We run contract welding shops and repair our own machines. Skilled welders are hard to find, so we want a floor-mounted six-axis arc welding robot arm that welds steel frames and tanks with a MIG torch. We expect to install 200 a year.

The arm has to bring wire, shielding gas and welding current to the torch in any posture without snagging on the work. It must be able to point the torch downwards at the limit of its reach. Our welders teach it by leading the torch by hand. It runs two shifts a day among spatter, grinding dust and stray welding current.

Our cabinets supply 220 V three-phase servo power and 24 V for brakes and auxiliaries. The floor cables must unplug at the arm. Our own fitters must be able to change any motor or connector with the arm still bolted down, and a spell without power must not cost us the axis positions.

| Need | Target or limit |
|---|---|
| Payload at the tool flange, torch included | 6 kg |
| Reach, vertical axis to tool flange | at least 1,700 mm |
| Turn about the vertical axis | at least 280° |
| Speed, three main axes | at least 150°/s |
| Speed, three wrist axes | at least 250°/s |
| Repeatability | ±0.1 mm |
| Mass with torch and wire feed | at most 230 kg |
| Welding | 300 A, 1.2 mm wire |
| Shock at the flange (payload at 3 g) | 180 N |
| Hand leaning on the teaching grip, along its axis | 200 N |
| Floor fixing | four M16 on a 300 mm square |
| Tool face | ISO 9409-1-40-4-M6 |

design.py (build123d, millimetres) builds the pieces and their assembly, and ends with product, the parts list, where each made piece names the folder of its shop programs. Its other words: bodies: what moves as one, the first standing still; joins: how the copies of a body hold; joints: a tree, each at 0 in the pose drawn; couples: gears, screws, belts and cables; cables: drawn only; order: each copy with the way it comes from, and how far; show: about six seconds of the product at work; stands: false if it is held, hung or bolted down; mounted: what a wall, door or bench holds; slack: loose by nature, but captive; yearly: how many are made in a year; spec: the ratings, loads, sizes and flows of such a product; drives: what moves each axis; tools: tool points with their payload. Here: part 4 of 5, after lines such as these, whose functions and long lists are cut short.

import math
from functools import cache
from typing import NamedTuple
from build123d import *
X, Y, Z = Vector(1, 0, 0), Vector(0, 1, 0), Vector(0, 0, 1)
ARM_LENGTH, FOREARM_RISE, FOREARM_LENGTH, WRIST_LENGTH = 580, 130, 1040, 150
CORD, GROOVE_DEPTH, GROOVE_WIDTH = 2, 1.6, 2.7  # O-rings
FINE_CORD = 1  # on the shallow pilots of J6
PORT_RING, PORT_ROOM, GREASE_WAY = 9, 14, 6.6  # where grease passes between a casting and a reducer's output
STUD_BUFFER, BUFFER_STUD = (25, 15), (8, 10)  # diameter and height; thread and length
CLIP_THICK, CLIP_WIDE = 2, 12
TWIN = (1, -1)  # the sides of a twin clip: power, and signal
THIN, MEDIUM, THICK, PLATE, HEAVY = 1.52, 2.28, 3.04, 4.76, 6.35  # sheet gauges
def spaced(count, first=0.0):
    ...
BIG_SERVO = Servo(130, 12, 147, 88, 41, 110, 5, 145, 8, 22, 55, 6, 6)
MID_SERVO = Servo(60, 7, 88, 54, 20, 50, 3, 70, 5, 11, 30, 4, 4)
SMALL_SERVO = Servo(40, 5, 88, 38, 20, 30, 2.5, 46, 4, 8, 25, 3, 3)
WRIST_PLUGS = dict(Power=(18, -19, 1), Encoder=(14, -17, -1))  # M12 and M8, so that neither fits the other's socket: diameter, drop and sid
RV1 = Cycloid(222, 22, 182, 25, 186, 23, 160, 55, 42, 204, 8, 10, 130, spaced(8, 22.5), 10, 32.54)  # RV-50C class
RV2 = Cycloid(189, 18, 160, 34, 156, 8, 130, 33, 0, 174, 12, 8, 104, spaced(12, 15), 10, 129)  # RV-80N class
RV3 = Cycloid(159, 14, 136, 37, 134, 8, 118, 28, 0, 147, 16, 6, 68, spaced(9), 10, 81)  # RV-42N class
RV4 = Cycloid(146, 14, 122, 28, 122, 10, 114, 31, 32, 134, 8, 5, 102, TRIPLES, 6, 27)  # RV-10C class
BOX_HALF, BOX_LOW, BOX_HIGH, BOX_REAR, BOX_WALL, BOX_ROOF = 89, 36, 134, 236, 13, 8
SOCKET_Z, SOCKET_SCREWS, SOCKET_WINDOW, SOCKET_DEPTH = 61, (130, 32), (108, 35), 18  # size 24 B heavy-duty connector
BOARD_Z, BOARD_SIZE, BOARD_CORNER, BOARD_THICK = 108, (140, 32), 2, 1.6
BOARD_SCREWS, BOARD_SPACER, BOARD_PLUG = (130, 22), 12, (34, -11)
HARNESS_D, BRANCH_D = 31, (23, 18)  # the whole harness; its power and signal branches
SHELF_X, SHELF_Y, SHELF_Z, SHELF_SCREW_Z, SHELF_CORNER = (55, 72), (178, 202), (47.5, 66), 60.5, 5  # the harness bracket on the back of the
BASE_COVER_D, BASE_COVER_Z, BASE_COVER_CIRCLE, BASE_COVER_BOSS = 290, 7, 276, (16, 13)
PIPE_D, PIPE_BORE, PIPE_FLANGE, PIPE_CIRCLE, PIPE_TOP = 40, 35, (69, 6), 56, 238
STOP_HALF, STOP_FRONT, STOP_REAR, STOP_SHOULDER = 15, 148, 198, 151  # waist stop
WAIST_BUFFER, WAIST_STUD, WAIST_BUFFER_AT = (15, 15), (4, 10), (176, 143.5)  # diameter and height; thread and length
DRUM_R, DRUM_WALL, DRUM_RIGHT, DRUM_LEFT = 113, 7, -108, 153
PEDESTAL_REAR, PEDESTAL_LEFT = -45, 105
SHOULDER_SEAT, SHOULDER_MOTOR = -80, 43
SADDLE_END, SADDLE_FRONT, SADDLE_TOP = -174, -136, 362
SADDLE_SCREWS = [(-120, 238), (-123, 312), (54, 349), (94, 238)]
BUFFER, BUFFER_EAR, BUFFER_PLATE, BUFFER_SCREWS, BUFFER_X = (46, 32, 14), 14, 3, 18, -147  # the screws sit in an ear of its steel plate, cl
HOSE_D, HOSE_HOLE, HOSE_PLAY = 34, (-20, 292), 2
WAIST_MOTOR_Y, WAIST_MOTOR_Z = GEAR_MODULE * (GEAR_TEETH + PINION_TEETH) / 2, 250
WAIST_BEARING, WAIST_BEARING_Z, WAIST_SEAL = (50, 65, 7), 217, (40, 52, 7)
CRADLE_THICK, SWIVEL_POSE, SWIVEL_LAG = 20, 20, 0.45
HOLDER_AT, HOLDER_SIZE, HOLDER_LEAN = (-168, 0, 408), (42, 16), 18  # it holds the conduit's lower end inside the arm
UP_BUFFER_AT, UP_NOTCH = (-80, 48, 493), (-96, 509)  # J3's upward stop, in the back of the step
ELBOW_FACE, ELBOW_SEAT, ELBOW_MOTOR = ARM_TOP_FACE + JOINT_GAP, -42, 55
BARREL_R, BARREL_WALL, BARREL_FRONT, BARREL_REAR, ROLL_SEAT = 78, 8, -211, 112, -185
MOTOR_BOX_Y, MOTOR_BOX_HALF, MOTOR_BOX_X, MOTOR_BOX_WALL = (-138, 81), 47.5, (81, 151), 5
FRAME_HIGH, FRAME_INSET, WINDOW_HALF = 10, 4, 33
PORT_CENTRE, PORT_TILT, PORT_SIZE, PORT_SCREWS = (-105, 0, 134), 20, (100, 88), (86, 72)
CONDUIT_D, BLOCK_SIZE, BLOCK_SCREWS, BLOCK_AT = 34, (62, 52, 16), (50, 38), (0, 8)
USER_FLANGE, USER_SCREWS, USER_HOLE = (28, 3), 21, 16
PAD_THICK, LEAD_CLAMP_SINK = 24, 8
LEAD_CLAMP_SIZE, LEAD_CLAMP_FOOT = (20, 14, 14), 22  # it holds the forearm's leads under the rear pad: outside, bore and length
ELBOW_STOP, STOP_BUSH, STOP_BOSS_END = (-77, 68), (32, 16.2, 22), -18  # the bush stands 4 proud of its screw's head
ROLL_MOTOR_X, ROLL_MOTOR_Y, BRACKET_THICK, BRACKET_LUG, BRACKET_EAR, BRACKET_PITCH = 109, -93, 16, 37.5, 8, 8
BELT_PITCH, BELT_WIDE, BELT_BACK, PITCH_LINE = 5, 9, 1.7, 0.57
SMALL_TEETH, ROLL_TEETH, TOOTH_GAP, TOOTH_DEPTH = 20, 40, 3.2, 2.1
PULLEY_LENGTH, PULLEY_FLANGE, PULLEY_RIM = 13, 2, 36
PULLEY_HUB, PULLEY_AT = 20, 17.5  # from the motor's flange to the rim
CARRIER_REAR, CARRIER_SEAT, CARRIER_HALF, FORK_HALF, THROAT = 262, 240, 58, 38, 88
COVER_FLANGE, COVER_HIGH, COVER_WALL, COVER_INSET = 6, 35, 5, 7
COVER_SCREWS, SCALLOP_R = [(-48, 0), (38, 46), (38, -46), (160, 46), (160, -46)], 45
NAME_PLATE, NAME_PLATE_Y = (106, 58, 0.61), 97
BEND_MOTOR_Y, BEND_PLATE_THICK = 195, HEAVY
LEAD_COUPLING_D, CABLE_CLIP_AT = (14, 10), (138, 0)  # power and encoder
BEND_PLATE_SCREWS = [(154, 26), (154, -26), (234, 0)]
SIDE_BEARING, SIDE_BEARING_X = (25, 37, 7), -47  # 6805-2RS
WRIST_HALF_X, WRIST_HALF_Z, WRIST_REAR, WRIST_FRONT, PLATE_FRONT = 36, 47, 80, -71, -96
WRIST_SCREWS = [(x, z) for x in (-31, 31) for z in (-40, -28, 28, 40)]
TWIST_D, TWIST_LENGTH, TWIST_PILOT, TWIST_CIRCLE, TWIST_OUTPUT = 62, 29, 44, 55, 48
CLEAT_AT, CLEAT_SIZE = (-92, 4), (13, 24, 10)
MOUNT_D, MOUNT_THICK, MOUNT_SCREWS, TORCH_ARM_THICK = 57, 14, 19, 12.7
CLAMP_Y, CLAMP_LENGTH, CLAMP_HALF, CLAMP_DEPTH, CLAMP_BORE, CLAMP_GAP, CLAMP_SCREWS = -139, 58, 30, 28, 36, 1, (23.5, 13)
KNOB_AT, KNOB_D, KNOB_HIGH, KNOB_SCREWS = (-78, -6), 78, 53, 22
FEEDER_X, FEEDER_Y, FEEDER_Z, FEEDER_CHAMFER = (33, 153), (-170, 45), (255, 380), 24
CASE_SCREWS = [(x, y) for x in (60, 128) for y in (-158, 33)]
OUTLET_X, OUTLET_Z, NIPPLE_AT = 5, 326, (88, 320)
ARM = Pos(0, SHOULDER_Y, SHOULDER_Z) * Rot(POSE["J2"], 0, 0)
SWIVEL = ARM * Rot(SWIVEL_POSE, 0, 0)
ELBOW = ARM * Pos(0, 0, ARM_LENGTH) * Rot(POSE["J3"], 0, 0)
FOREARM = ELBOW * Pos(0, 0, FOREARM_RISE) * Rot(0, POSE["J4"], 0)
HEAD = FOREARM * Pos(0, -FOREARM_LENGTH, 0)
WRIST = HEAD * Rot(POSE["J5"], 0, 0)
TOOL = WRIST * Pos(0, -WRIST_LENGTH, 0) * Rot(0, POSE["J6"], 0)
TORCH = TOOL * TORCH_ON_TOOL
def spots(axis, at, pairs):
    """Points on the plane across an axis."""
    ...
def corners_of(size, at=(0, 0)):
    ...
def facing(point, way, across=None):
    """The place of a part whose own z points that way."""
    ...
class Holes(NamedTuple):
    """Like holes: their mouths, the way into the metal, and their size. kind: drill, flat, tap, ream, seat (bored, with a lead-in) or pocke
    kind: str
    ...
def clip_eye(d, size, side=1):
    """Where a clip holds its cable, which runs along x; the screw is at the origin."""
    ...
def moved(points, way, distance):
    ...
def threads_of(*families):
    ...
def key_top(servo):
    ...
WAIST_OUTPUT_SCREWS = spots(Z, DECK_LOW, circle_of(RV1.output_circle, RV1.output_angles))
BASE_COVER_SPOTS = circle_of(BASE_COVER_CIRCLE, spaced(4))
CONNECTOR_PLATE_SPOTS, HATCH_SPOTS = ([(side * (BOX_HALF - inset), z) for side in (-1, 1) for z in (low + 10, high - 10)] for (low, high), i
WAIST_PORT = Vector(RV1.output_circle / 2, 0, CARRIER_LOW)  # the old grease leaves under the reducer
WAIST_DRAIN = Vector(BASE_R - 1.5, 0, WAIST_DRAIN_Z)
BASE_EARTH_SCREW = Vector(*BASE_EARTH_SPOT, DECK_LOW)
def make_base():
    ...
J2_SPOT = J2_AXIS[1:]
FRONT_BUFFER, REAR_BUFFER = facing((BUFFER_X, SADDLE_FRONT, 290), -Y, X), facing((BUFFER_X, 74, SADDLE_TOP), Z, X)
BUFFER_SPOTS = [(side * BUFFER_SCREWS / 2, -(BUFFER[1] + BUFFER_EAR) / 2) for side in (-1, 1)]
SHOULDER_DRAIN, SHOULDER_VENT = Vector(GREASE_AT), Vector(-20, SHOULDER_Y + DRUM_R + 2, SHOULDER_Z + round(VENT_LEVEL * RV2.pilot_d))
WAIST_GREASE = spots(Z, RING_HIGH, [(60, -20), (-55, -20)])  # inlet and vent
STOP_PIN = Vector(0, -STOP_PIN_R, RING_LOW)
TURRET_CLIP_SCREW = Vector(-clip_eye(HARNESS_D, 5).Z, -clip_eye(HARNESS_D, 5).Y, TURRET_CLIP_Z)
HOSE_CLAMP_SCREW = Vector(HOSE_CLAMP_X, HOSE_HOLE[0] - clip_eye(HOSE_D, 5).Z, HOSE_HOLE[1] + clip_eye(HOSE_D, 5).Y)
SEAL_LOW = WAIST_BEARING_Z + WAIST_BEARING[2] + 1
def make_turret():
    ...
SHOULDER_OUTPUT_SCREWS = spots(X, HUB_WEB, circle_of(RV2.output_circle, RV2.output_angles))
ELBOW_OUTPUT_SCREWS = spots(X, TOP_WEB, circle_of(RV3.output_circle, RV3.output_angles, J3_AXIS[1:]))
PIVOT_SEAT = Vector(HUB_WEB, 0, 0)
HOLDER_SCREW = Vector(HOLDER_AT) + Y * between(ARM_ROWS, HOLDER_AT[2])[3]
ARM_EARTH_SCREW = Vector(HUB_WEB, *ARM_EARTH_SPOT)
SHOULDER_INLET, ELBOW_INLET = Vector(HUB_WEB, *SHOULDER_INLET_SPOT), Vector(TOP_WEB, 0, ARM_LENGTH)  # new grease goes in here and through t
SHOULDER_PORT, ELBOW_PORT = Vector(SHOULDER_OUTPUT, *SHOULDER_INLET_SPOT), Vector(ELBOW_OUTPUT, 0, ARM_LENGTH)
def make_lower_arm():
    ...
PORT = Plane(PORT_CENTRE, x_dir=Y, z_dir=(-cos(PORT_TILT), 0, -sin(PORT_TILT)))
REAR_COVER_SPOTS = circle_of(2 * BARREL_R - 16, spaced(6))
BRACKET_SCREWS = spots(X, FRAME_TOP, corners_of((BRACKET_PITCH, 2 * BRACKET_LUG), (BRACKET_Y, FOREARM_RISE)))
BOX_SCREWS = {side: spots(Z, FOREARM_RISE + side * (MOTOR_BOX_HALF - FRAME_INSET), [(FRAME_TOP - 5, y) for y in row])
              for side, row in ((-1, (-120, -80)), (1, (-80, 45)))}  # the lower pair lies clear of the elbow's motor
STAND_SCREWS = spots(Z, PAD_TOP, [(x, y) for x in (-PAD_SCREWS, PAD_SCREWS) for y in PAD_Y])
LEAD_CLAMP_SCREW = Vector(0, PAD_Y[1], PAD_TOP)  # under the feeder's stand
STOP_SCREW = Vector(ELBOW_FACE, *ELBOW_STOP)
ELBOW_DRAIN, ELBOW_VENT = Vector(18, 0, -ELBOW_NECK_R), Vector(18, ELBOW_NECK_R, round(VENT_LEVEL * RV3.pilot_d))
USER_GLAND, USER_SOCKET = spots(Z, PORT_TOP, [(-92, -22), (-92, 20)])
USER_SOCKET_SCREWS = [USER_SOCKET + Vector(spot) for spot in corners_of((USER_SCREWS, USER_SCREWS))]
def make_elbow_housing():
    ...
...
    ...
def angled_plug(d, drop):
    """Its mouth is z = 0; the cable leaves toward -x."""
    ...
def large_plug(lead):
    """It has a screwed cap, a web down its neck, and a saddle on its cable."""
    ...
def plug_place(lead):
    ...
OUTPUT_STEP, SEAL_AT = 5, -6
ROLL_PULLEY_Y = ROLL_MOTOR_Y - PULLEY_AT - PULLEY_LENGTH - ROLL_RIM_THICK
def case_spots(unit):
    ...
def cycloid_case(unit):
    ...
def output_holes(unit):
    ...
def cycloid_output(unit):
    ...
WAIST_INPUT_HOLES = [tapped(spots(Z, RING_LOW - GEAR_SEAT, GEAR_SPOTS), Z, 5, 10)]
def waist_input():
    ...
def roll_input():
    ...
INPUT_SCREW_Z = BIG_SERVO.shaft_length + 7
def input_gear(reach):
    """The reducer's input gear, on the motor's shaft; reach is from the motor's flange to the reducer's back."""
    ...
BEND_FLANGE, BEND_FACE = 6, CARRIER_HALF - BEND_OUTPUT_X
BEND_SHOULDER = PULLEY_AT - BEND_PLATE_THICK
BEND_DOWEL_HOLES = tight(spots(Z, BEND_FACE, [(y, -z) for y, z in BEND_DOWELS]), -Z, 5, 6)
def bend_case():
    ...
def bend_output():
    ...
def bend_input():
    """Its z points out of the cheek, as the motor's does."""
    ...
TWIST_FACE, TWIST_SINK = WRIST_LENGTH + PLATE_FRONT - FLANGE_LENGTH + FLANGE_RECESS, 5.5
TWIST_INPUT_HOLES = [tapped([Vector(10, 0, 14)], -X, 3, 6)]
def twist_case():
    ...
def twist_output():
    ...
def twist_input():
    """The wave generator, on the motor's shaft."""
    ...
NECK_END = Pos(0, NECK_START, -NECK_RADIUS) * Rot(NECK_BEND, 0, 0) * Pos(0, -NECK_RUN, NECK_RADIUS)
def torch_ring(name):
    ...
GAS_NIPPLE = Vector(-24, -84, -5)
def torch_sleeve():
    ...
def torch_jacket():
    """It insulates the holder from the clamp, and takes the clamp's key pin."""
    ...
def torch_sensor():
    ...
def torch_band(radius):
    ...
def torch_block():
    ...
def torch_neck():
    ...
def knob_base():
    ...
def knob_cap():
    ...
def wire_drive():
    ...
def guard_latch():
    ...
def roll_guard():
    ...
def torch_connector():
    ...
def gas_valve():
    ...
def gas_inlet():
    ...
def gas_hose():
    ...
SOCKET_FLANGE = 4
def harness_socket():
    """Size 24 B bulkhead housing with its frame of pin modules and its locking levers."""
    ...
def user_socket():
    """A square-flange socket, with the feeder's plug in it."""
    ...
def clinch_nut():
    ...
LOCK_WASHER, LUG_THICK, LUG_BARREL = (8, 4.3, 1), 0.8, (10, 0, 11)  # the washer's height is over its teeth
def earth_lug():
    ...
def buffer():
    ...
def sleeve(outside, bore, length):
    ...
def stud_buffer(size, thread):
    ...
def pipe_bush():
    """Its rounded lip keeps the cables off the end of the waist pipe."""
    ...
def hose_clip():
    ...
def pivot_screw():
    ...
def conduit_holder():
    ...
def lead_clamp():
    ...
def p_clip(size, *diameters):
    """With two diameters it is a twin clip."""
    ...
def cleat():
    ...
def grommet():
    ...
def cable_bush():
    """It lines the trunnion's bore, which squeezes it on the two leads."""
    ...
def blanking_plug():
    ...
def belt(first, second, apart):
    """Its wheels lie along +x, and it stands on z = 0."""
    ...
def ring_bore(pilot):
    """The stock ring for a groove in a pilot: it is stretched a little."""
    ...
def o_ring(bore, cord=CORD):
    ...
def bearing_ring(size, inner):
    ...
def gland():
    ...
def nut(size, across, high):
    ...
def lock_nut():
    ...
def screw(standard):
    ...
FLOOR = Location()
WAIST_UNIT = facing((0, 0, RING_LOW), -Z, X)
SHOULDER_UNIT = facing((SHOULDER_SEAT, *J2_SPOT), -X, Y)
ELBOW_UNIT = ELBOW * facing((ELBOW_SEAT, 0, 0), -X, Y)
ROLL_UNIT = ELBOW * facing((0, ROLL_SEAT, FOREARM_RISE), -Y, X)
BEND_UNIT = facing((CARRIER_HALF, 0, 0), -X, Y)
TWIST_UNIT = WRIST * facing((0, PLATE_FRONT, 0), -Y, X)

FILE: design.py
WAIST_SERVO = facing((0, WAIST_MOTOR_Y, WAIST_MOTOR_Z), -Z, X)
SHOULDER_SERVO = facing((SHOULDER_MOTOR, *J2_SPOT), -X, -Y)
ELBOW_SERVO = ELBOW * facing((ELBOW_MOTOR, 0, 0), -X, -Y)
ROLL_SERVO = ELBOW * facing((ROLL_MOTOR_X, ROLL_MOTOR_Y, FOREARM_RISE), -Y, X)
BEND_SERVO = HEAD * facing((BEND_PLATE_X, BEND_MOTOR_Y, 0), X, Y)
TWIST_SERVO = WRIST * facing((0, WRIST_FRONT, 0), -Y, X)
BIG_SERVOS, MID_SERVOS = (WAIST_SERVO, SHOULDER_SERVO, ELBOW_SERVO), (ROLL_SERVO, BEND_SERVO)
BEND_INPUT = HEAD * facing((CARRIER_HALF, 0, 0), X, Y)
PULLEYS = (ROLL_SERVO * Pos(0, 0, PULLEY_AT), BEND_SERVO * Pos(0, 0, PULLEY_AT), BEND_INPUT * Pos(0, 0, BEND_SHOULDER))
BELT_LIFT = (PULLEY_LENGTH + PULLEY_FLANGE - BELT_WIDE) / 2
ROLL_WHEEL = ELBOW * facing((0, ROLL_PULLEY_Y, FOREARM_RISE), Y, X)
ROLL_PIPE_AT = FOREARM * facing((0, ROLL_OUTPUT, 0), Y, -X)
TRUNNION_AT = WRIST * facing((-WRIST_HALF_X, 0, 0), -X, Y)
SIDE_BEARING_AT = HEAD * facing((SIDE_BEARING_X, 0, 0), -X, Y)
CAP_AT = HEAD * facing((-CARRIER_HALF, 0, 0), X, Y)
COVERS = [HEAD * facing((side * CARRIER_HALF, 0, 0), X * side, Y) for side in (1, -1)]
WARNINGS = [facing((PEDESTAL_LEFT, -92, 261), X, Y), ELBOW * facing((MOTOR_BOX_X[1], 0, 110), X, Y)]  # under the J2 motor, and over the J3 motor
PANEL = facing((0, BOX_REAR + PLATE, 0), -Y, X)
EARTHS = [place * Pos(0, 0, LOCK_WASHER[2]) for place in (PANEL * Pos(*EARTH_SPOT, PLATE), facing(BASE_EARTH_SCREW, -Z, Y), ARM * facing(ARM_EARTH_SCREW, -X, Z))]
PIPE_ENDS = [facing(Z * PIPE_LOW, -Z), facing(Z * PIPE_TOP, Z)]
TURRET_CLIP = facing(TURRET_CLIP_SCREW, X, -Z)
HARNESS_CLAMP = facing((*SHELF_NUT, SHELF_Z[0] + MEDIUM), Z, -Y)
HOSE_CLAMP = facing(HOSE_CLAMP_SCREW, Y, X)
CRADLE = SWIVEL * facing(PIVOT_SEAT - Z * CRADLE_THICK / 2, Z, -X)
HOLDER = ARM * Pos(*HOLDER_AT) * Rot(0, HOLDER_LEAN, 0)
LEAD_CLAMP = ELBOW * facing(LEAD_CLAMP_SCREW - Z * (PAD_THICK + LEAD_CLAMP_FOOT), -Y, X)
CONDUIT_BLOCKS = [Pos(*BLOCK_AT, PLATE) * Rot(0, 0, angle) for angle in spaced(2)]
WAIST_BUFFERS = [facing((side * STOP_HALF, *WAIST_BUFFER_AT), X * side) for side in (1, -1)]
GREASE_PORTS = [facing(WAIST_PORT, -Z), ARM * facing(SHOULDER_PORT, -X), ARM * facing(ELBOW_PORT, -X)]
SMALL_PLUGS = {lead: [place * facing(small_socket(servo, lead), Z, tail) for place, servo, tail in ((ROLL_SERVO, MID_SERVO, X), (BEND_SERVO, MID_SERVO, -X), (TWIST_SERVO, SMALL_SERVO, Y * -side))]
               for lead, (_, _, side) in WRIST_PLUGS.items()}
SOCKET = facing((0, BOX_REAR + PLATE, SOCKET_Z), Y, X)
PORT_PLATE = ELBOW * PORT.location
REAR_COVER = ELBOW * facing((0, BARREL_REAR + MEDIUM, FOREARM_RISE), -Y, X)
FLANGE = TOOL * facing((0, 0, 0), -Y, X)
TORCH_ARM = TOOL * facing((-TORCH_ARM_THICK / 2, 0, 0), X, Y)
CLAMP = TORCH * facing((0, CLAMP_Y + CLAMP_LENGTH / 2, 0), -Y, X)
KNOB_PLATE = TORCH * facing((CLAMP_HALF, 0, 0), X, Y)
KNOB = KNOB_PLATE * Pos(*KNOB_AT, HEAVY)
NOZZLE = TORCH * NECK_END
FACE_SEAL_AT = Pos(0, 0, GROOVE_DEPTH / 2)
FINE_SEAL_Z = GROOVE_DEPTH / 2 * FINE_CORD / CORD
COUPLING_CLIP = REAR_COVER * Pos(*COUPLING_SCREW, MEDIUM)
COUPLINGS = [COUPLING_CLIP * facing(clip_eye(d, 5, side) - X * COUPLING_LENGTH / 2, X) for d, side in zip(COUPLING_D, TWIN)]
CABLE_CLIP = HEAD * facing((-CARRIER_HALF, *CABLE_CLIP_AT), -X, -Y)
LEAD_COUPLINGS = [CABLE_CLIP * facing(clip_eye(d, 4, side) - X * COUPLING_LENGTH / 2, X) for d, side in zip(LEAD_COUPLING_D, TWIN)]
FEEDER_GLAND_AT = ELBOW * facing((FEEDER_GLAND[0], FEEDER_Y[1], FEEDER_GLAND[1]), Y)


class Screws(NamedTuple):
    """Like screws: the points under their heads, in a frame, and the way their tips point."""
    standard: str
    body: str
    frame: Location
    seats: list
    way: Vector
    finish: str = "blackened steel"


def servo_screws(servo, length, body, frame):
    return Screws(f"ISO4762 M{servo.screw}x{length}", body, frame, spots(Z, -servo.flange, servo_spots(servo)), Z)


def case_screws(unit, length, body, frame):
    return Screws(f"ISO4762 M{unit.case_screw}x{length}", body, frame, spots(Z, unit.flange, case_spots(unit)), -Z)


YELLOW, BLACK, GREY = "#e2dc3c paint", "black paint", "#c4c7cc paint"

SCREWS = {
    "Panel screw": Screws("ISO4762 M5x12", "base", PANEL, spots(Z, 0, CONNECTOR_PLATE_SPOTS), Z),
    "Socket screw": Screws("ISO4762 M4x8", "base", SOCKET, spots(Z, SOCKET_FLANGE, corners_of(SOCKET_SCREWS)), -Z),
    "Hatch screw": Screws("ISO4762 M5x12", "base", PANEL, spots(Z, 0, HATCH_SPOTS), Z),
    "Earth screw": Screws("ISO4762 M4x6", "base", EARTHS[0], [Z * LUG_THICK], -Z),
    "Base earth screw": Screws("ISO4762 M4x8", "base", EARTHS[1], [Z * LUG_THICK], -Z),
    "Arm earth screw": Screws("ISO4762 M4x8", "lower arm", EARTHS[2], [Z * LUG_THICK], -Z),
    "Waist drain plug": Screws("ISO4026 M10x10", "base", FLOOR, [WAIST_DRAIN], -X),
    "Turret clip screw": Screws("ISO4762 M5x12", "turret", TURRET_CLIP, [Z * CLIP_THICK], -Z),
    "Hose clamp screw": Screws("ISO4762 M5x12", "turret", HOSE_CLAMP, [Z * CLIP_THICK], -Z),
    "Harness clamp screw": Screws("ISO7380 M4x6", "base", HARNESS_CLAMP, [Z * CLIP_THICK], -Z),
    "Harness bracket screw": Screws("ISO4762 M4x6", "base", PANEL, spots(Z, PLATE + MEDIUM, SHELF_SPOTS), -Z),
    "Base cover screw": Screws("ISO7380 M4x8", "base", FLOOR, spots(Z, BASE_COVER_Z - THIN, BASE_COVER_SPOTS), Z),
    "Board screw": Screws("ISO4762 M3x6", "base", PANEL, spots(Z, BOARD_SPACER + BOARD_THICK, BOARD_SPOTS), -Z),
    "Waist output screw": Screws("ISO4762 M10x30", "base", FLOOR, WAIST_OUTPUT_SCREWS, Z),
    "Waist pipe screw": Screws("ISO4762 M5x14", "base", FLOOR, WAIST_PIPE_HOLES[0].mouths, Z),
    "Waist case screw": case_screws(RV1, 40, "turret", WAIST_UNIT),
    "Waist gear screw": Screws("ISO4762 M5x16", "waist gear", FLOOR, spots(Z, GEAR_HIGH - 6, GEAR_SPOTS), -Z),
    "Pinion set screw": Screws("ISO4026 M6x6", "waist rotor", WAIST_SERVO, [Vector(key_top(BIG_SERVO) + 6, 0, PINION_SET_Z)], -X),
    "Waist motor screw": servo_screws(BIG_SERVO, 25, "turret", WAIST_SERVO),
    "Waist grease plug": Screws("ISO4026 M10x10", "turret", FLOOR, WAIST_GREASE, -Z),
    "Shoulder case screw": case_screws(RV2, 35, "turret", SHOULDER_UNIT),
    "Shoulder gear screw": Screws("ISO4762 M6x20", "shoulder rotor", SHOULDER_SERVO, [Z * INPUT_SCREW_Z], -Z),
    "Shoulder motor screw": servo_screws(BIG_SERVO, 25, "turret", SHOULDER_SERVO),
    "Shoulder grease plug": Screws("ISO4026 M10x10", "turret", FLOOR, [SHOULDER_DRAIN], Y, YELLOW),
    "Shoulder vent plug": Screws("ISO4026 M10x10", "turret", FLOOR, [SHOULDER_VENT], -Y),
    "Saddle screw": Screws("ISO4762 M5x10", "turret", FLOOR, spots(X, SADDLE_END - MEDIUM, SADDLE_SCREWS), X),
    "Front buffer screw": Screws("ISO7380 M5x12", "turret", FRONT_BUFFER, spots(Z, BUFFER_PLATE, BUFFER_SPOTS), -Z, YELLOW),
    "Rear buffer screw": Screws("ISO7380 M5x12", "turret", REAR_BUFFER, spots(Z, BUFFER_PLATE, BUFFER_SPOTS), -Z),
    "Shoulder output screw": Screws("ISO4762 M10x35", "lower arm", ARM, SHOULDER_OUTPUT_SCREWS, X, YELLOW),
    "Clip screw": Screws("ISO4762 M6x14", "hose swivel", CRADLE, moved(CLIP_SCREWS, X, CLIP_THICK), -X),
    "Holder screw": Screws("ISO7380 M6x16", "lower arm", ARM, [HOLDER_SCREW], -Y, YELLOW),
    "Elbow output screw": Screws("ISO4762 M10x30", "lower arm", ARM, ELBOW_OUTPUT_SCREWS, X, YELLOW),
    "Inlet plug": Screws("ISO4026 M8x8", "lower arm", ARM, [SHOULDER_INLET, ELBOW_INLET], X, YELLOW),
    "Elbow case screw": case_screws(RV3, 25, "elbow", ELBOW_UNIT),
    "Elbow gear screw": Screws("ISO4762 M6x20", "elbow rotor", ELBOW_SERVO, [Z * INPUT_SCREW_Z], -Z),
    "Elbow motor screw": servo_screws(BIG_SERVO, 25, "elbow", ELBOW_SERVO),
    "Elbow grease plug": Screws("ISO4026 M10x10", "elbow", ELBOW, [ELBOW_DRAIN], Z),
    "Elbow vent plug": Screws("ISO4026 M10x10", "elbow", ELBOW, [ELBOW_VENT], -Y),
    "Elbow stop screw": Screws("ISO4762 M16x55", "elbow", ELBOW, [STOP_SCREW - X * STOP_BUSH[2]], X),
    "Roll case screw": case_screws(RV4, 25, "elbow", ROLL_UNIT),
    "Roll pulley screw": Screws("ISO4762 M3x20", "roll input", ROLL_WHEEL, ROLL_PULLEY_HOLES[0].mouths, -Z),
    "Roll shaft screw": Screws("ISO7380 M4x10", "roll rotor", PULLEYS[0], [Z * (PULLEY_LENGTH + THIN)], -Z),
    "Roll motor screw": servo_screws(MID_SERVO, 25, "elbow", ROLL_SERVO),
    "Tension screw": Screws("ISO4762 M3x12", "elbow", ROLL_SERVO, [TENSION_SCREW], -X),
    "Bracket screw": Screws("ISO4762 M4x16", "elbow", ELBOW, moved(BRACKET_SCREWS, X, BRACKET_EAR), -X),
    "Upper box screw": Screws("ISO7380 M4x12", "elbow", ELBOW, moved(BOX_SCREWS[1], Z, FRAME_INSET - BOX_SPOT_FACE), -Z),
    "Lower box screw": Screws("ISO7380 M4x12", "elbow", ELBOW, moved(BOX_SCREWS[-1], -Z, FRAME_INSET - BOX_SPOT_FACE), Z),
    "Rear cover screw": Screws("ISO4762 M4x10", "elbow", REAR_COVER, spots(Z, 0, REAR_COVER_SPOTS), Z),
    "Coupling screw": Screws("ISO7380 M5x12", "elbow", COUPLING_CLIP, [Z * CLIP_THICK], -Z),
    "Lead clamp screw": Screws("ISO4762 M6x25", "elbow", ELBOW, [LEAD_CLAMP_SCREW - Z * LEAD_CLAMP_SINK], -Z),
    "Port plate screw": Screws("ISO4762 M5x12", "elbow", PORT_PLATE, spots(Z, PLATE, corners_of(PORT_SCREWS)), -Z),
    "Conduit block screw": Screws("ISO4762 M4x20", "elbow", PORT_PLATE, spots(Z, PLATE + BLOCK_SIZE[2], corners_of(BLOCK_SCREWS, BLOCK_AT)), -Z),
    "User socket screw": Screws("ISO4762 M3x10", "elbow", ELBOW, moved(USER_SOCKET_SCREWS, Z, USER_FLANGE[1]), -Z),
    "Stand screw": Screws("ISO4762 M6x12", "elbow", ELBOW, moved(STAND_SCREWS, Z, MEDIUM), -Z),
    "Feeder case screw": Screws("ISO4762 M5x12", "elbow", ELBOW, spots(Z, FEEDER_Z[0] + THIN, CASE_SCREWS), -Z),
    "Feeder wall screw": Screws("TAPPING 3.5x9.5", "elbow", ELBOW, spots(X, WALL_X, TAB_SPOTS), X),
    "Wire drive screw": Screws("ISO4762 M6x12", "elbow", ELBOW, spots(X, FEEDER_X[0], DRIVE_SPOTS), -X),
    "Hood screw": Screws("TAPPING 3.5x9.5", "elbow", ELBOW, spots(X, FEEDER_X[1], TAB_SPOTS), -X),
    "Forearm pipe screw": Screws("ISO4762 M3x10", "forearm", ROLL_PIPE_AT, ROLL_PIPE_HOLES[0].mouths, Z),
    "Roll output screw": Screws("ISO4762 M6x45", "forearm", FOREARM, ROLL_OUTPUT_SCREWS, Y, YELLOW),
    "Carrier screw": Screws("ISO4762 M8x40", "forearm", HEAD, spots(Y, CARRIER_SEAT, TUBE_SPOTS), Y),
    "Bend motor screw": servo_screws(MID_SERVO, 12, "forearm", BEND_SERVO),
    "Bend plate screw": Screws("ISO4762 M4x12", "forearm", HEAD, spots(X, CARRIER_HALF, BEND_PLATE_SCREWS), -X),
    "Bend shaft screw": Screws("ISO7380 M4x10", "bend rotor", PULLEYS[1], [Z * (PULLEY_LENGTH + THIN)], -Z),
    "Bend input screw": Screws("ISO7380 M4x10", "bend input", PULLEYS[2], [Z * (PULLEY_LENGTH + THIN)], -Z),
    "Bend case screw": Screws("ISO4762 M4x16", "forearm", HEAD, spots(X, CARRIER_HALF + BEND_FLANGE, CHEEK_SPOTS), -X),
    "Bend output screw": Screws("ISO4762 M4x16", "wrist", WRIST, spots(X, BEND_SCREW_X, BEND_SPOTS), X),
    "Trunnion screw": Screws("ISO4762 M3x14", "wrist", TRUNNION_AT, TRUNNION_HOLES[0].mouths, -Z),
    "Bearing cap screw": Screws("ISO4762 M4x14", "forearm", CAP_AT, BEARING_CAP_HOLES[0].mouths, Z),
    "Cable clip screw": Screws("ISO4762 M4x8", "forearm", CABLE_CLIP, [Z * CLIP_THICK], -Z),
    "Left cover screw": Screws("ISO4762 M4x10", "forearm", COVERS[0], spots(Z, COVER_FLANGE - 3, COVER_SCREWS), -Z),
    "Right cover screw": Screws("ISO4762 M4x10", "forearm", COVERS[1], spots(Z, COVER_FLANGE - 3, COVER_SCREWS), -Z),
    "Twist set screw": Screws("ISO4026 M3x5", "twist rotor", TWIST_SERVO, [Vector(key_top(SMALL_SERVO) + 5, 0, TWIST_INPUT_HOLES[0].mouths[0].Z)], -X),
    "Twist motor screw": servo_screws(SMALL_SERVO, 12, "wrist", TWIST_SERVO),
    "Twist case screw": Screws("ISO4762 M3x30", "wrist", TWIST_UNIT, spots(Z, TWIST_LENGTH - TWIST_SINK, TWIST_SPOTS), -Z),
    "Wrist plate screw": Screws("ISO4762 M4x35", "wrist", WRIST, spots(Y, PLATE_FRONT, WRIST_SCREWS), Y),
    "Cleat screw": Screws("ISO4762 M3x16", "wrist", TWIST_SERVO, [CLEAT_SCREW + X * CLEAT_SIZE[2]], -X),
    "Flange screw": Screws("ISO4762 M5x20", "tool", FLANGE, spots(Z, -FLANGE_SINK, FLANGE_SPOTS), -Z),
    "Torch mount screw": Screws("ISO4762 M6x20", "tool", FLANGE, spots(Z, MOUNT_THICK - MOUNT_SINK + MOUNT_WASHER[2], ISO_SPOTS), -Z),
    "Torch arm screw": Screws("ISO4762 M6x20", "tool", FLANGE, spots(Z, MOUNT_SINK - MOUNT_WASHER[2], MOUNT_SPOTS), Z),
    "Clamp base screw": Screws("ISO4762 M6x16", "tool", CLAMP, spots(Y, CLAMP_FOOT_SEAT, CLAMP_FOOT_SPOTS), -Y),
    "Clamp screw": Screws("ISO4762 M5x16", "tool", CLAMP, spots(Y, CLAMP_SEAT, CLAMP_SPOTS), -Y, "zinc steel"),
    "Knob screw": Screws("ISO4762 M4x12", "tool", KNOB_PLATE, spots(Z, 0, KNOB_SPOTS), Z),
    "Knob plate screw": Screws("ISO4762 M4x14", "tool", KNOB_PLATE, spots(Z, HEAVY, KNOB_FOOT_SPOTS), -Z),
}


def fastened(name):
    row = SCREWS[name]
    return [row.frame * facing(point, -row.way) * screw(row.standard) for point in row.seats]


def washers(name):
    row = SCREWS[name]
    return [row.frame * facing(point, row.way) * sleeve(*MOUNT_WASHER) for point in row.seats]


class Dowels(NamedTuple):
    """Like dowels: the holes that hold them, in a frame, and the piece that has these holes."""
    length: int
    body: str
    frame: Location
    holes: Holes
    host: str

    @property
    def d(self):
        return round(self.holes.d)


DOWELS = {
    "Carrier dowel": Dowels(16, "forearm", FOREARM, TUBE_DOWEL_HOLE, "Forearm tube-1"),
    "Bend dowel": Dowels(12, "wrist", WRIST * BEND_UNIT, BEND_DOWEL_HOLES, "Bend reducer output-1"),
    "Wrist dowel": Dowels(16, "wrist", WRIST, WRIST_DOWEL_HOLES, "Wrist body-1"),
    "Dowel": Dowels(12, "tool", FLANGE, ISO_DOWEL_HOLE, "Tool flange-1"),
    "Mount dowel": Dowels(12, "tool", TORCH_ARM, ARM_FOOT_DOWELS, "Torch arm-1"),
    "Clamp dowel": Dowels(12, "tool", TORCH_ARM, ARM_HEAD_DOWELS, "Torch arm-1"),
    "Key pin": Dowels(8, "tool", CLAMP, KEY_PIN_HOLE, "Clamp base-1"),
}


def dowelled(name):
    row = DOWELS[name]
    return [row.frame * facing(floor, -row.holes.way) * sleeve(row.d, 0, row.length) for floor in moved(row.holes.mouths, row.holes.way, row.holes.depth)]


if __name__ == "__main__":
    assembly = Compound(children=[
        FLOOR * make_base(),  # Base-1
        PANEL * make_connector_plate(),  # Connector plate-1
        PANEL * make_battery_hatch(),  # Battery hatch-1
        SOCKET * harness_socket(),  # Harness socket-1
        *[PANEL * Pos(*spot) * sleeve(STANDOFF_D, 3, BOARD_SPACER) for spot in BOARD_SPOTS],  # Standoff
        PANEL * Pos(0, BOARD_Z, BOARD_SPACER) * make_battery_board(),  # Battery board-1
        *[place * Pos(0, 0, -LOCK_WASHER[2]) * sleeve(*LOCK_WASHER) for place in EARTHS],  # Lock washer
        *[place * earth_lug() for place in EARTHS],  # Earth lug

        *[place * stud_buffer(WAIST_BUFFER, WAIST_STUD) for place in WAIST_BUFFERS],  # Waist buffer
        ARM * facing(UP_BUFFER_AT, Y) * stud_buffer(STUD_BUFFER, BUFFER_STUD),  # Stud buffer-1
        *[place * FACE_SEAL_AT * o_ring(PORT_RING) for place in GREASE_PORTS],  # Port O-ring
        FLOOR * make_harness_bracket(),  # Harness bracket-1
        facing((*SHELF_NUT, SHELF_Z[0]), -Z) * clinch_nut(),  # Clinch nut-1
        HARNESS_CLAMP * p_clip(4, *BRANCH_D),  # Harness clamp-1
        Pos(0, 0, BASE_COVER_Z - THIN) * make_base_cover(),  # Base cover-1
        FLOOR * make_waist_pipe(),  # Waist pipe-1
        *[place * pipe_bush() for place in PIPE_ENDS],  # Pipe bush
        Pos(0, 0, PIPE_SEAL_Z) * o_ring(ring_bore(RV1.bore)),  # Pipe O-ring-1
        WAIST_UNIT * cycloid_output(RV1),  # Waist reducer output-1
        WAIST_UNIT * cycloid_case(RV1),  # Waist reducer case-1
        WAIST_UNIT * waist_input(),  # Waist reducer input-1
        WAIST_UNIT * Pos(0, 0, SEAL_AT) * o_ring(ring_bore(RV1.pilot_d)),  # Waist O-ring-1
        FLOOR * make_waist_gear(),  # Waist gear-1
        Pos(0, 0, WAIST_BEARING_Z) * bearing_ring(WAIST_BEARING, True),  # Waist bearing inner-1
        Pos(0, 0, WAIST_BEARING_Z) * bearing_ring(WAIST_BEARING, False),  # Waist bearing outer-1
        Pos(0, 0, SEAL_LOW) * sleeve(WAIST_SEAL[1] + 0.2, WAIST_SEAL[0] - 0.4, WAIST_SEAL[2]),  # Waist seal-1
        FLOOR * make_turret(),  # Turret-1
        Pos(STOP_PIN) * make_stop_pin(),  # Stop pin-1
        TURRET_CLIP * p_clip(5, HARNESS_D),  # Turret clip-1
        HOSE_CLAMP * p_clip(5, HOSE_D),  # Hose clamp-1
        WAIST_SERVO * make_waist_pinion(),  # Waist pinion-1
        *[place * servo_stator(BIG_SERVO) for place in BIG_SERVOS],  # Large stator
        *[place * servo_rotor(BIG_SERVO) for place in BIG_SERVOS],  # Large rotor
        *[place * servo_brake(BIG_SERVO) for place in BIG_SERVOS],  # Large brake
        *[place * servo_encoder(BIG_SERVO) for place in BIG_SERVOS],  # Large encoder
        *[place * FACE_SEAL_AT * o_ring(BIG_SERVO.pilot) for place in BIG_SERVOS],  # Motor O-ring
        *[place * plug_place("Power") * large_plug("Power") for place in BIG_SERVOS],  # Power plug
        *[place * plug_place("Brake") * large_plug("Brake") for place in BIG_SERVOS],  # Brake plug
        *[place * plug_place("Encoder") * large_plug("Encoder") for place in BIG_SERVOS],  # Encoder plug
        facing((SADDLE_END - MEDIUM, 0, 0), X, Y) * make_saddle_plate(),  # Saddle plate-1
        facing((DRUM_RIGHT, *HOSE_HOLE), X) * sleeve(HOSE_D + 11, HOSE_D + HOSE_PLAY, 11),  # Hose bush-1
        FRONT_BUFFER * buffer(),  # Buffer-1
        REAR_BUFFER * buffer(),  # Buffer-2
        SHOULDER_UNIT * cycloid_case(RV2),  # Shoulder reducer case-1
        ARM * facing((SHOULDER_SEAT, 0, 0), -X, Y) * cycloid_output(RV2),  # Shoulder reducer output-1
        SHOULDER_SERVO * input_gear(SHOULDER_MOTOR - SHOULDER_SEAT - RV2.pilot),  # Shoulder reducer input-1
        SHOULDER_UNIT * Pos(0, 0, SEAL_AT) * o_ring(ring_bore(RV2.pilot_d)),  # Shoulder O-ring-1
        ARM * make_lower_arm(),  # Lower arm-1
        ARM * facing(PIVOT_SEAT, -X) * pivot_screw(),  # Pivot screw-1
        CRADLE * make_hose_cradle(),  # Hose cradle-1
        SWIVEL * hose_clip(),  # Hose clip-1
        HOLDER * conduit_holder(),  # Conduit holder-1
        ARM * facing((ELBOW_SEAT, 0, ARM_LENGTH), -X, Y) * cycloid_output(RV3),  # Elbow reducer output-1
        ELBOW_UNIT * cycloid_case(RV3),  # Elbow reducer case-1
        ELBOW_SERVO * input_gear(ELBOW_MOTOR - ELBOW_SEAT - RV3.pilot),  # Elbow reducer input-1
        ELBOW_UNIT * Pos(0, 0, SEAL_AT) * o_ring(ring_bore(RV3.pilot_d)),  # Elbow O-ring-1
        ELBOW * make_elbow_housing(),  # Elbow housing-1
        ELBOW * facing(STOP_SCREW, -X) * sleeve(*STOP_BUSH),  # Stop bush-1
        ELBOW * make_motor_box(),  # Motor box-1
        REAR_COVER * make_rear_cover(),  # Rear cover-1
        REAR_COVER * facing((*GROMMET_AT, MEDIUM), -Z) * grommet(),  # Grommet-1
        COUPLING_CLIP * p_clip(5, *COUPLING_D),  # Coupling clip-1
        REAR_COVER * facing((*COUPLING_SCREW, 0), -Z) * lock_nut(),  # Coupling nut-1
        COUPLINGS[0] * sleeve(COUPLING_D[0], 0, COUPLING_LENGTH),  # Wrist power coupling-1
        COUPLINGS[1] * sleeve(COUPLING_D[1], 0, COUPLING_LENGTH),  # Wrist encoder coupling-1
        LEAD_CLAMP * lead_clamp(),  # Lead clamp-1
        PORT_PLATE * make_port_plate(),  # Port plate-1
        PORT_PLATE * Pos(*BLOCK_AT) * sleeve(*PORT_BUSH, PLATE),  # Port bush-1
        *[PORT_PLATE * place * make_conduit_block() for place in CONDUIT_BLOCKS],  # Conduit block
        *[place * gland() for place in (ELBOW * Pos(USER_GLAND), FEEDER_GLAND_AT)],  # Gland
        ELBOW * Pos(USER_SOCKET) * user_socket(),  # User socket-1
        FEEDER_GLAND_AT * facing((0, 0, -THIN), -Z) * nut(12, 18, 6),  # Gland nut-1
        ROLL_SERVO * make_roll_bracket(),  # Roll bracket-1
        ROLL_SERVO * Pos(0, 0, NUT_PLATE_Z) * make_nut_plate(),  # Nut plate-1
        *[place * servo_stator(MID_SERVO) for place in MID_SERVOS],  # Medium stator
        *[place * servo_rotor(MID_SERVO) for place in MID_SERVOS],  # Medium rotor
        *[place * servo_brake(MID_SERVO) for place in MID_SERVOS],  # Medium brake
        *[place * servo_encoder(MID_SERVO) for place in MID_SERVOS],  # Medium encoder
        *[place * angled_plug(*WRIST_PLUGS["Power"][:2]) for place in SMALL_PLUGS["Power"]],  # Small power plug
        *[place * angled_plug(*WRIST_PLUGS["Encoder"][:2]) for place in SMALL_PLUGS["Encoder"]],  # Small encoder plug
        *[place * make_motor_pulley() for place in PULLEYS[:2]],  # Motor pulley
        PULLEYS[2] * make_bend_pulley(),  # Bend pulley-1
        *[place * Pos(0, 0, PULLEY_LENGTH) * make_pulley_washer() for place in PULLEYS],  # Pulley washer
        PULLEYS[0] * Pos(-ROLL_MOTOR_X, 0, BELT_LIFT) * belt(ROLL_TEETH, SMALL_TEETH, ROLL_MOTOR_X),  # Roll belt-1
        ROLL_WHEEL * make_roll_pulley(),  # Roll pulley-1
        ROLL_UNIT * cycloid_case(RV4),  # Roll reducer case-1
        ROLL_UNIT * roll_input(),  # Roll reducer input-1
        FOREARM * facing((0, ROLL_SEAT, 0), -Y, X) * cycloid_output(RV4),  # Roll reducer output-1
        ROLL_UNIT * Pos(0, 0, SEAL_AT) * o_ring(ring_bore(RV4.pilot_d)),  # Roll O-ring-1
        ROLL_PIPE_AT * make_forearm_pipe(),  # Forearm pipe-1
        FOREARM * make_forearm_tube(),  # Forearm tube-1
        HEAD * make_wrist_carrier(),  # Wrist carrier-1
        *[HEAD * facing(point, -Y) * blanking_plug() for point in spots(Y, THROAT + 4, TUBE_SPOTS)],  # Blanking plug
        *[place * make_side_cover() for place in COVERS],  # Side cover
        COVERS[1] * Pos(NAME_PLATE_Y, 0, COVER_HIGH) * make_name_plate(),  # Name plate-1
        *[place * make_warning_plate() for place in WARNINGS],  # Warning plate
        BEND_SERVO * make_bend_plate(),  # Bend plate-1
        PULLEYS[2] * Pos(0, 0, BELT_LIFT) * belt(SMALL_TEETH, SMALL_TEETH, BEND_MOTOR_Y),  # Bend belt-1
        HEAD * BEND_UNIT * bend_case(),  # Bend reducer case-1
        WRIST * BEND_UNIT * bend_output(),  # Bend reducer output-1
        BEND_INPUT * bend_input(),  # Bend reducer input-1
        CAP_AT * make_bearing_cap(),  # Bearing cap-1
        SIDE_BEARING_AT * bearing_ring(SIDE_BEARING, True),  # Side bearing inner-1
        SIDE_BEARING_AT * bearing_ring(SIDE_BEARING, False),  # Side bearing outer-1
        TRUNNION_AT * make_trunnion(),  # Trunnion-1
        TRUNNION_AT * cable_bush(),  # Cable bush-1
        CABLE_CLIP * p_clip(4, *LEAD_COUPLING_D),  # Cable clip-1
        LEAD_COUPLINGS[0] * sleeve(LEAD_COUPLING_D[0], 0, COUPLING_LENGTH),  # Lead power coupling-1
        LEAD_COUPLINGS[1] * sleeve(LEAD_COUPLING_D[1], 0, COUPLING_LENGTH),  # Lead encoder coupling-1
        WRIST * make_wrist_body(),  # Wrist body-1
        TWIST_SERVO * make_wrist_plate(),  # Wrist plate-1
        TWIST_SERVO * facing(CLEAT_SCREW, X, -Z) * cleat(),  # Cleat-1
        TWIST_SERVO * servo_stator(SMALL_SERVO),  # Small stator-1
        TWIST_SERVO * servo_rotor(SMALL_SERVO),  # Small rotor-1
        TWIST_SERVO * servo_brake(SMALL_SERVO),  # Small brake-1
        TWIST_SERVO * servo_encoder(SMALL_SERVO),  # Small encoder-1
        TWIST_SERVO * Pos(0, 0, FINE_SEAL_Z) * o_ring(SMALL_SERVO.pilot, FINE_CORD),  # Small motor O-ring-1
        TWIST_UNIT * Pos(0, 0, -FINE_SEAL_Z) * o_ring(TWIST_PILOT, FINE_CORD),  # Twist O-ring-1
        TWIST_SERVO * twist_input(),  # Twist reducer input-1
        TWIST_UNIT * twist_case(),  # Twist reducer case-1
        FLANGE * Pos(0, 0, -WRIST_LENGTH - PLATE_FRONT) * twist_output(),  # Twist reducer output-1
        FLANGE * make_tool_flange(),  # Tool flange-1
        FLANGE * make_torch_mount(),  # Torch mount-1
        *washers("Torch mount screw"),  # Mount washer
        *washers("Torch arm screw"),  # Arm washer
        TORCH_ARM * make_torch_arm(),  # Torch arm-1
        CLAMP * make_clamp_base(),  # Clamp base-1
        CLAMP * make_clamp_cap(),  # Clamp cap-1
        KNOB_PLATE * make_knob_plate(),  # Knob plate-1
        KNOB * knob_base(),  # Knob base-1
        KNOB * knob_cap(),  # Knob cap-1
        TORCH * torch_sleeve(),  # Torch sleeve-1
        TORCH * facing(GAS_NIPPLE, -X) * sleeve(5, 3, 10),  # Torch nipple-1
        TORCH * torch_ring("Torch collar"),  # Torch collar-1
        TORCH * torch_ring("Torch holder"),  # Torch holder-1
        TORCH * torch_jacket(),  # Torch jacket-1
        TORCH * torch_ring("Torch ring"),  # Torch ring-1
        TORCH * torch_sensor(),  # Torch sensor-1
        TORCH * torch_ring("Torch bellows"),  # Torch bellows-1
        TORCH * Pos(0, -234, 0) * torch_band(15),  # Upper band-1
        TORCH * Pos(0, -268.5, 0) * torch_band(13.5),  # Lower band-1
        TORCH * torch_block(),  # Torch block-1
        TORCH * torch_neck(),  # Torch neck-1
        NOZZLE * torch_ring("Torch ferrule"),  # Torch ferrule-1
        NOZZLE * torch_ring("Torch nozzle"),  # Torch nozzle-1
        NOZZLE * torch_ring("Torch diffuser"),  # Torch diffuser-1
        NOZZLE * torch_ring("Contact tip"),  # Contact tip-1
        ELBOW * make_feeder_stand(),  # Feeder stand-1
        ELBOW * make_feeder_case(),  # Feeder case-1
        *[ELBOW * facing(point, -Z) * lock_nut() for point in spots(Z, FEEDER_Z[0] - MEDIUM, CASE_SCREWS)],  # Feeder nut
        ELBOW * facing((WALL_X, 0, 0), X, Y) * make_feeder_wall(),  # Feeder wall-1
        ELBOW * make_feeder_hood(),  # Feeder hood-1
        ELBOW * wire_drive(),  # Wire drive-1
        ELBOW * roll_guard(),  # Roll guard-1
        ELBOW * guard_latch(),  # Guard latch-1
        ELBOW * torch_connector(),  # Torch connector-1
        ELBOW * gas_valve(),  # Gas valve-1
        ELBOW * facing((NIPPLE_AT[0], FEEDER_Y[0], NIPPLE_AT[1]), -Y) * nut(12, 18, 6),  # Valve nut-1
        ELBOW * gas_inlet(),  # Gas inlet-1
        ELBOW * facing((GAS_INLET[0], FEEDER_Y[1] - THIN, GAS_INLET[1]), -Y) * nut(12, 18, 6),  # Inlet nut-1
        ELBOW * gas_hose(),  # Gas hose-1
        *dowelled("Carrier dowel"),  # Carrier dowel
        *dowelled("Bend dowel"),  # Bend dowel
        *dowelled("Wrist dowel"),  # Wrist dowel
        *dowelled("Dowel"),  # Dowel
        *dowelled("Mount dowel"),  # Mount dowel
        *dowelled("Clamp dowel"),  # Clamp dowel
        *dowelled("Key pin"),  # Key pin
        *fastened("Panel screw"),  # Panel screw
        *fastened("Socket screw"),  # Socket screw
        *fastened("Hatch screw"),  # Hatch screw
        *fastened("Earth screw"),  # Earth screw
        *fastened("Base earth screw"),  # Base earth screw
        *fastened("Arm earth screw"),  # Arm earth screw
        *fastened("Waist drain plug"),  # Waist drain plug
        *fastened("Turret clip screw"),  # Turret clip screw
        *fastened("Harness clamp screw"),  # Harness clamp screw
        *fastened("Hose clamp screw"),  # Hose clamp screw
        *fastened("Harness bracket screw"),  # Harness bracket screw
        *fastened("Base cover screw"),  # Base cover screw
        *fastened("Board screw"),  # Board screw
        *fastened("Waist output screw"),  # Waist output screw
        *fastened("Waist pipe screw"),  # Waist pipe screw
        *fastened("Waist case screw"),  # Waist case screw
        *fastened("Waist gear screw"),  # Waist gear screw
        *fastened("Pinion set screw"),  # Pinion set screw
        *fastened("Waist motor screw"),  # Waist motor screw
        *fastened("Waist grease plug"),  # Waist grease plug
        *fastened("Shoulder case screw"),  # Shoulder case screw
        *fastened("Shoulder gear screw"),  # Shoulder gear screw
        *fastened("Shoulder motor screw"),  # Shoulder motor screw
        *fastened("Shoulder grease plug"),  # Shoulder grease plug
        *fastened("Shoulder vent plug"),  # Shoulder vent plug
        *fastened("Saddle screw"),  # Saddle screw
        *fastened("Front buffer screw"),  # Front buffer screw
        *fastened("Rear buffer screw"),  # Rear buffer screw
        *fastened("Shoulder output screw"),  # Shoulder output screw
        *fastened("Clip screw"),  # Clip screw
        *fastened("Holder screw"),  # Holder screw
        *fastened("Elbow output screw"),  # Elbow output screw
        *fastened("Inlet plug"),  # Inlet plug
        *fastened("Elbow case screw"),  # Elbow case screw
        *fastened("Elbow gear screw"),  # Elbow gear screw
        *fastened("Elbow motor screw"),  # Elbow motor screw
        *fastened("Elbow grease plug"),  # Elbow grease plug
        *fastened("Elbow vent plug"),  # Elbow vent plug
        *fastened("Elbow stop screw"),  # Elbow stop screw
        *fastened("Roll case screw"),  # Roll case screw
        *fastened("Roll pulley screw"),  # Roll pulley screw
        *fastened("Roll shaft screw"),  # Roll shaft screw
        *fastened("Roll motor screw"),  # Roll motor screw
        *fastened("Tension screw"),  # Tension screw
        *fastened("Bracket screw"),  # Bracket screw
        *fastened("Upper box screw"),  # Upper box screw
        *fastened("Lower box screw"),  # Lower box screw
        *fastened("Rear cover screw"),  # Rear cover screw
        *fastened("Coupling screw"),  # Coupling screw
        *fastened("Lead clamp screw"),  # Lead clamp screw
        *fastened("Port plate screw"),  # Port plate screw
        *fastened("Conduit block screw"),  # Conduit block screw
        *fastened("User socket screw"),  # User socket screw
        *fastened("Stand screw"),  # Stand screw
        *fastened("Feeder case screw"),  # Feeder case screw
        *fastened("Feeder wall screw"),  # Feeder wall screw
        *fastened("Wire drive screw"),  # Wire drive screw
        *fastened("Hood screw"),  # Hood screw
        *fastened("Forearm pipe screw"),  # Forearm pipe screw
        *fastened("Roll output screw"),  # Roll output screw
        *fastened("Carrier screw"),  # Carrier screw
        *fastened("Bend motor screw"),  # Bend motor screw
        *fastened("Bend plate screw"),  # Bend plate screw
        *fastened("Bend shaft screw"),  # Bend shaft screw
        *fastened("Bend input screw"),  # Bend input screw
        *fastened("Bend case screw"),  # Bend case screw
        *fastened("Bend output screw"),  # Bend output screw
        *fastened("Trunnion screw"),  # Trunnion screw
        *fastened("Bearing cap screw"),  # Bearing cap screw
        *fastened("Cable clip screw"),  # Cable clip screw
        *fastened("Left cover screw"),  # Left cover screw
        *fastened("Right cover screw"),  # Right cover screw
        *fastened("Twist set screw"),  # Twist set screw
        *fastened("Twist motor screw"),  # Twist motor screw
        *fastened("Twist case screw"),  # Twist case screw
        *fastened("Wrist plate screw"),  # Wrist plate screw
        *fastened("Cleat screw"),  # Cleat screw
        *fastened("Flange screw"),  # Flange screw
        *fastened("Torch mount screw"),  # Torch mount screw
        *fastened("Torch arm screw"),  # Torch arm screw
        *fastened("Clamp base screw"),  # Clamp base screw
        *fastened("Clamp screw"),  # Clamp screw
        *fastened("Knob screw"),  # Knob screw
        *fastened("Knob plate screw"),  # Knob plate screw
    ])


# ======== Product

MADE = {  # material, finish, body
    "Base": ("ductile iron", BLACK, "base"),
    "Connector plate": ("mild steel S235", BLACK, "base"),
    "Harness bracket": ("steel DC01", BLACK, "base"),
    "Base cover": ("steel DC01", BLACK, "base"),
    "Battery hatch": ("mild steel S235", BLACK, "base"),
    "Battery board": ("FR4", "green plastic", "base"),
    "Waist pipe": ("steel C45", "blackened steel", "base"),
    "Turret": ("ductile iron", YELLOW, "turret"),
    "Stop pin": ("alloy steel 42CrMo4", YELLOW, "turret"),
    "Waist gear": ("alloy steel 42CrMo4", "steel", "waist gear"),
    "Waist pinion": ("alloy steel 42CrMo4", "steel", "waist rotor"),
    "Saddle plate": ("steel DC01", GREY, "turret"),
    "Lower arm": ("ductile iron", YELLOW, "lower arm"),
    "Hose cradle": ("acetal (POM)", "black plastic", "hose swivel"),
    "Elbow housing": ("aluminium A356", YELLOW, "elbow"),
    "Motor box": ("aluminium A356", YELLOW, "elbow"),
    "Rear cover": ("steel DC01", YELLOW, "elbow"),
    "Port plate": ("mild steel S235", GREY, "elbow"),
    "Conduit block": ("aluminium 6061-T6", "aluminium", ("elbow",) * 2),
    "Roll bracket": ("aluminium 6061-T6", "aluminium", "elbow"),
    "Nut plate": ("mild steel S235", "blackened steel", "elbow"),
    "Motor pulley": ("aluminium 6061-T6", "aluminium", ("roll rotor", "bend rotor")),
    "Bend pulley": ("aluminium 6061-T6", "aluminium", "bend input"),
    "Pulley washer": ("aluminium 5052-H32", "aluminium", ("roll rotor", "bend rotor", "bend input")),
    "Roll pulley": ("aluminium 6061-T6", "aluminium", "roll input"),
    "Forearm pipe": ("acetal (POM)", "white plastic", "forearm"),
    "Forearm tube": ("aluminium A356", YELLOW, "forearm"),
    "Wrist carrier": ("aluminium A356", YELLOW, "forearm"),
    "Side cover": ("aluminium A356", YELLOW, ("forearm",) * 2),
    "Name plate": ("stainless steel 304", "stainless steel", "forearm"),
    "Warning plate": ("stainless steel 304", "#e8761e paint", ("turret", "elbow")),
    "Bend plate": ("mild steel S235", "blackened steel", "forearm"),
    "Bearing cap": ("aluminium 6061-T6", "aluminium", "forearm"),
    "Trunnion": ("steel C45", "blackened steel", "wrist"),
    "Wrist body": ("aluminium A356", YELLOW, "wrist"),
    "Wrist plate": ("aluminium 6061-T6", "aluminium", "wrist"),
    "Tool flange": ("stainless steel 303", "stainless steel", "tool"),
    "Torch mount": ("phenolic laminate", "#b9ad45 plastic", "tool"),
    "Torch arm": ("aluminium 6061-T6", "aluminium", "tool"),
    "Clamp base": ("aluminium 6061-T6", "aluminium", "tool"),
    "Clamp cap": ("aluminium 6061-T6", "aluminium", "tool"),
    "Knob plate": ("aluminium 6061-T6", "aluminium", "tool"),
    "Feeder stand": ("steel DC01", BLACK, "elbow"),
    "Feeder case": ("steel DC01", BLACK, "elbow"),
    "Feeder wall": ("aluminium 5052-H32", BLACK, "elbow"),
    "Feeder hood": ("steel DC01", BLACK, "elbow"),
}

LARGE = "AC servo motor 130 frame 220 V 2.4 kW 7.7 N m (20 peak) 3000 rpm (4500 max) with shaft seal, 24 V brake and absolute encoder"
MEDIUM_SERVO = "AC servo motor 60 frame 220 V 200 W 0.64 N m (1.9 peak) 3000 rpm (6000 max) with 24 V brake, absolute encoder, M12 power socket and M8 encoder socket"
SMALL = "AC servo motor 40 frame 220 V 100 W 0.32 N m (0.95 peak) 3000 rpm (6000 max) with shaft seal, 24 V brake, absolute encoder, M12 power socket and M8 encoder socket"
WAIST_REDUCER, SHOULDER_REDUCER = "hollow cycloidal reducer 50C 32.54:1 490 N m", "cycloidal reducer 80N 129:1 784 N m"
ELBOW_REDUCER, ROLL_REDUCER = "cycloidal reducer 42N 81:1 412 N m", "sealed hollow cycloidal reducer 10C 27:1 98 N m"
BEND_REDUCER, TWIST_REDUCER = "sealed strain wave reducer unit size 17 100:1 31 N m (70 peak) with input shaft", "sealed strain wave reducer unit size 14 100:1 10 N m (36 peak)"
TORCH_UNIT, KNOB_UNIT = "air-cooled robot MIG torch 350 A with shock sensor", "six-axis guiding knob 5 V"  # the torch is ordered with a 1.2 mm contact tip
WIRE_DRIVE = "four-roll wire drive on an insulating base, with rolls for 1.2 mm wire, gear motor 24 V 80 W, roll guard and Euro socket"
BIG_BODIES, BIG_ROTORS = ("turret", "turret", "elbow"), ("waist rotor", "shoulder rotor", "elbow rotor")
EARTHED, WRIST_BODIES = ("base", "base", "lower arm"), ("elbow", "forearm", "wrist")


def unit(name, body, grams, finish="steel", material="steel", threads=()):
    return {"bought": name, "grams": grams, "finish": finish, "material": material, **({"threads": list(threads)} if threads else {})}, body


def standard(name, body, finish=None):
    return {"bought": name, **({"finish": finish} if finish else {})}, body


def ring(bore, body, cord=CORD):
    return standard(f"ORING {bore}x{cord}", body)


def plug(lead, grams):
    size = socket_thread(lead)["d"]
    return unit(f"angled {lead.lower()} plug M{size}, keyed", BIG_BODIES, grams, "black plastic", "zinc", [{"male": False, "d": size, "pitch": 1.5, "from": (0, 0, 0), "to": (0, 0, -8.5)}])


def small_plug(lead, rating, grams):
    size = WRIST_PLUGS[lead][0] - 6
    return unit(f"angled {lead.lower()} plug M{size}, 6 poles and screen, keyed, {rating}", WRIST_BODIES, grams, "black plastic", "zinc",
                [{"male": False, "d": size, "pitch": 1, "from": (0, 0, 0), "to": (0, 0, -8.5)}])


BOUGHT = {
    "Harness socket": unit("heavy-duty connector 24 B, bulkhead housing with six pin modules: three of 4 x 40 A 830 V, two of 10 A 250 V, one of screened signal pins", "base", 520, GREY, "aluminium"),
    "Standoff": standard(f"STANDOFF M3x{BOARD_SPACER}", ("base",) * 4),
    "Lock washer": unit("serrated lock washer DIN 6798 A4.3", EARTHED, 0.2, "zinc steel"),
    "Earth lug": unit("angled ring terminal M4, 2.5 mm2", EARTHED, 1, "nickel", "copper"),
    "Harness clamp": unit("steel twin clip 23 and 18 with rubber liners", "base", 20, "zinc steel"),
    "Clinch nut": standard("CLINCH M4", "base"),
    "Turret clip": unit("steel P-clip 31 with rubber liner, DIN 3016", "turret", 14, "zinc steel"),
    "Hose clamp": unit("steel P-clip 34 with rubber liner, DIN 3016", "turret", 15, "zinc steel"),
    "Pipe bush": unit("nylon cable bush 37 / 35", ("base",) * 2, 3, "white plastic", "PA6"),
    "Large stator": unit(LARGE, BIG_BODIES, 5300, BLACK, threads=[socket_thread("Power")]),
    "Large rotor": unit(LARGE, BIG_ROTORS, 1700, threads=threads_of(*shaft_thread(BIG_SERVO))),
    "Large brake": unit(LARGE, BIG_BODIES, 1750, BLACK, threads=[socket_thread("Brake")]),
    "Large encoder": unit(LARGE, BIG_BODIES, 150, "black plastic", "aluminium", [socket_thread("Encoder")]),
    "Power plug": plug("Power", 110),
    "Brake plug": plug("Brake", 35),
    "Encoder plug": plug("Encoder", 80),
    "Medium stator": unit(MEDIUM_SERVO, ("elbow", "forearm"), 750, BLACK),
    "Medium rotor": unit(MEDIUM_SERVO, ("roll rotor", "bend rotor"), 220, threads=threads_of(*shaft_thread(MID_SERVO))),
    "Medium brake": unit(MEDIUM_SERVO, ("elbow", "forearm"), 300, BLACK),
    "Medium encoder": unit(MEDIUM_SERVO, ("elbow", "forearm"), 60, "black plastic", "aluminium", small_threads(MID_SERVO)),
    "Small power plug": small_plug("Power", "630 V 8 A", 20),
    "Small encoder plug": small_plug("Encoder", "30 V 1.5 A", 12),
    "Small stator": unit(SMALL, "wrist", 380, BLACK),
    "Small rotor": unit(SMALL, "twist rotor", 90),
    "Small brake": unit(SMALL, "wrist", 160, BLACK),
    "Small encoder": unit(SMALL, "wrist", 40, "black plastic", "aluminium", small_threads(SMALL_SERVO)),
    "Waist reducer case": unit(WAIST_REDUCER, "turret", 6000),
    "Waist reducer output": unit(WAIST_REDUCER, "base", 8100, threads=threads_of(*output_holes(RV1))),
    "Waist reducer input": unit(WAIST_REDUCER, "waist gear", 500, threads=threads_of(*WAIST_INPUT_HOLES)),
    "Shoulder reducer case": unit(SHOULDER_REDUCER, "turret", 4300),
    "Shoulder reducer output": unit(SHOULDER_REDUCER, "lower arm", 4650, threads=threads_of(*output_holes(RV2))),
    "Shoulder reducer input": unit(SHOULDER_REDUCER, "shoulder rotor", 350),
    "Elbow reducer case": unit(ELBOW_REDUCER, "elbow", 2700),
    "Elbow reducer output": unit(ELBOW_REDUCER, "lower arm", 3300, threads=threads_of(*output_holes(RV3))),
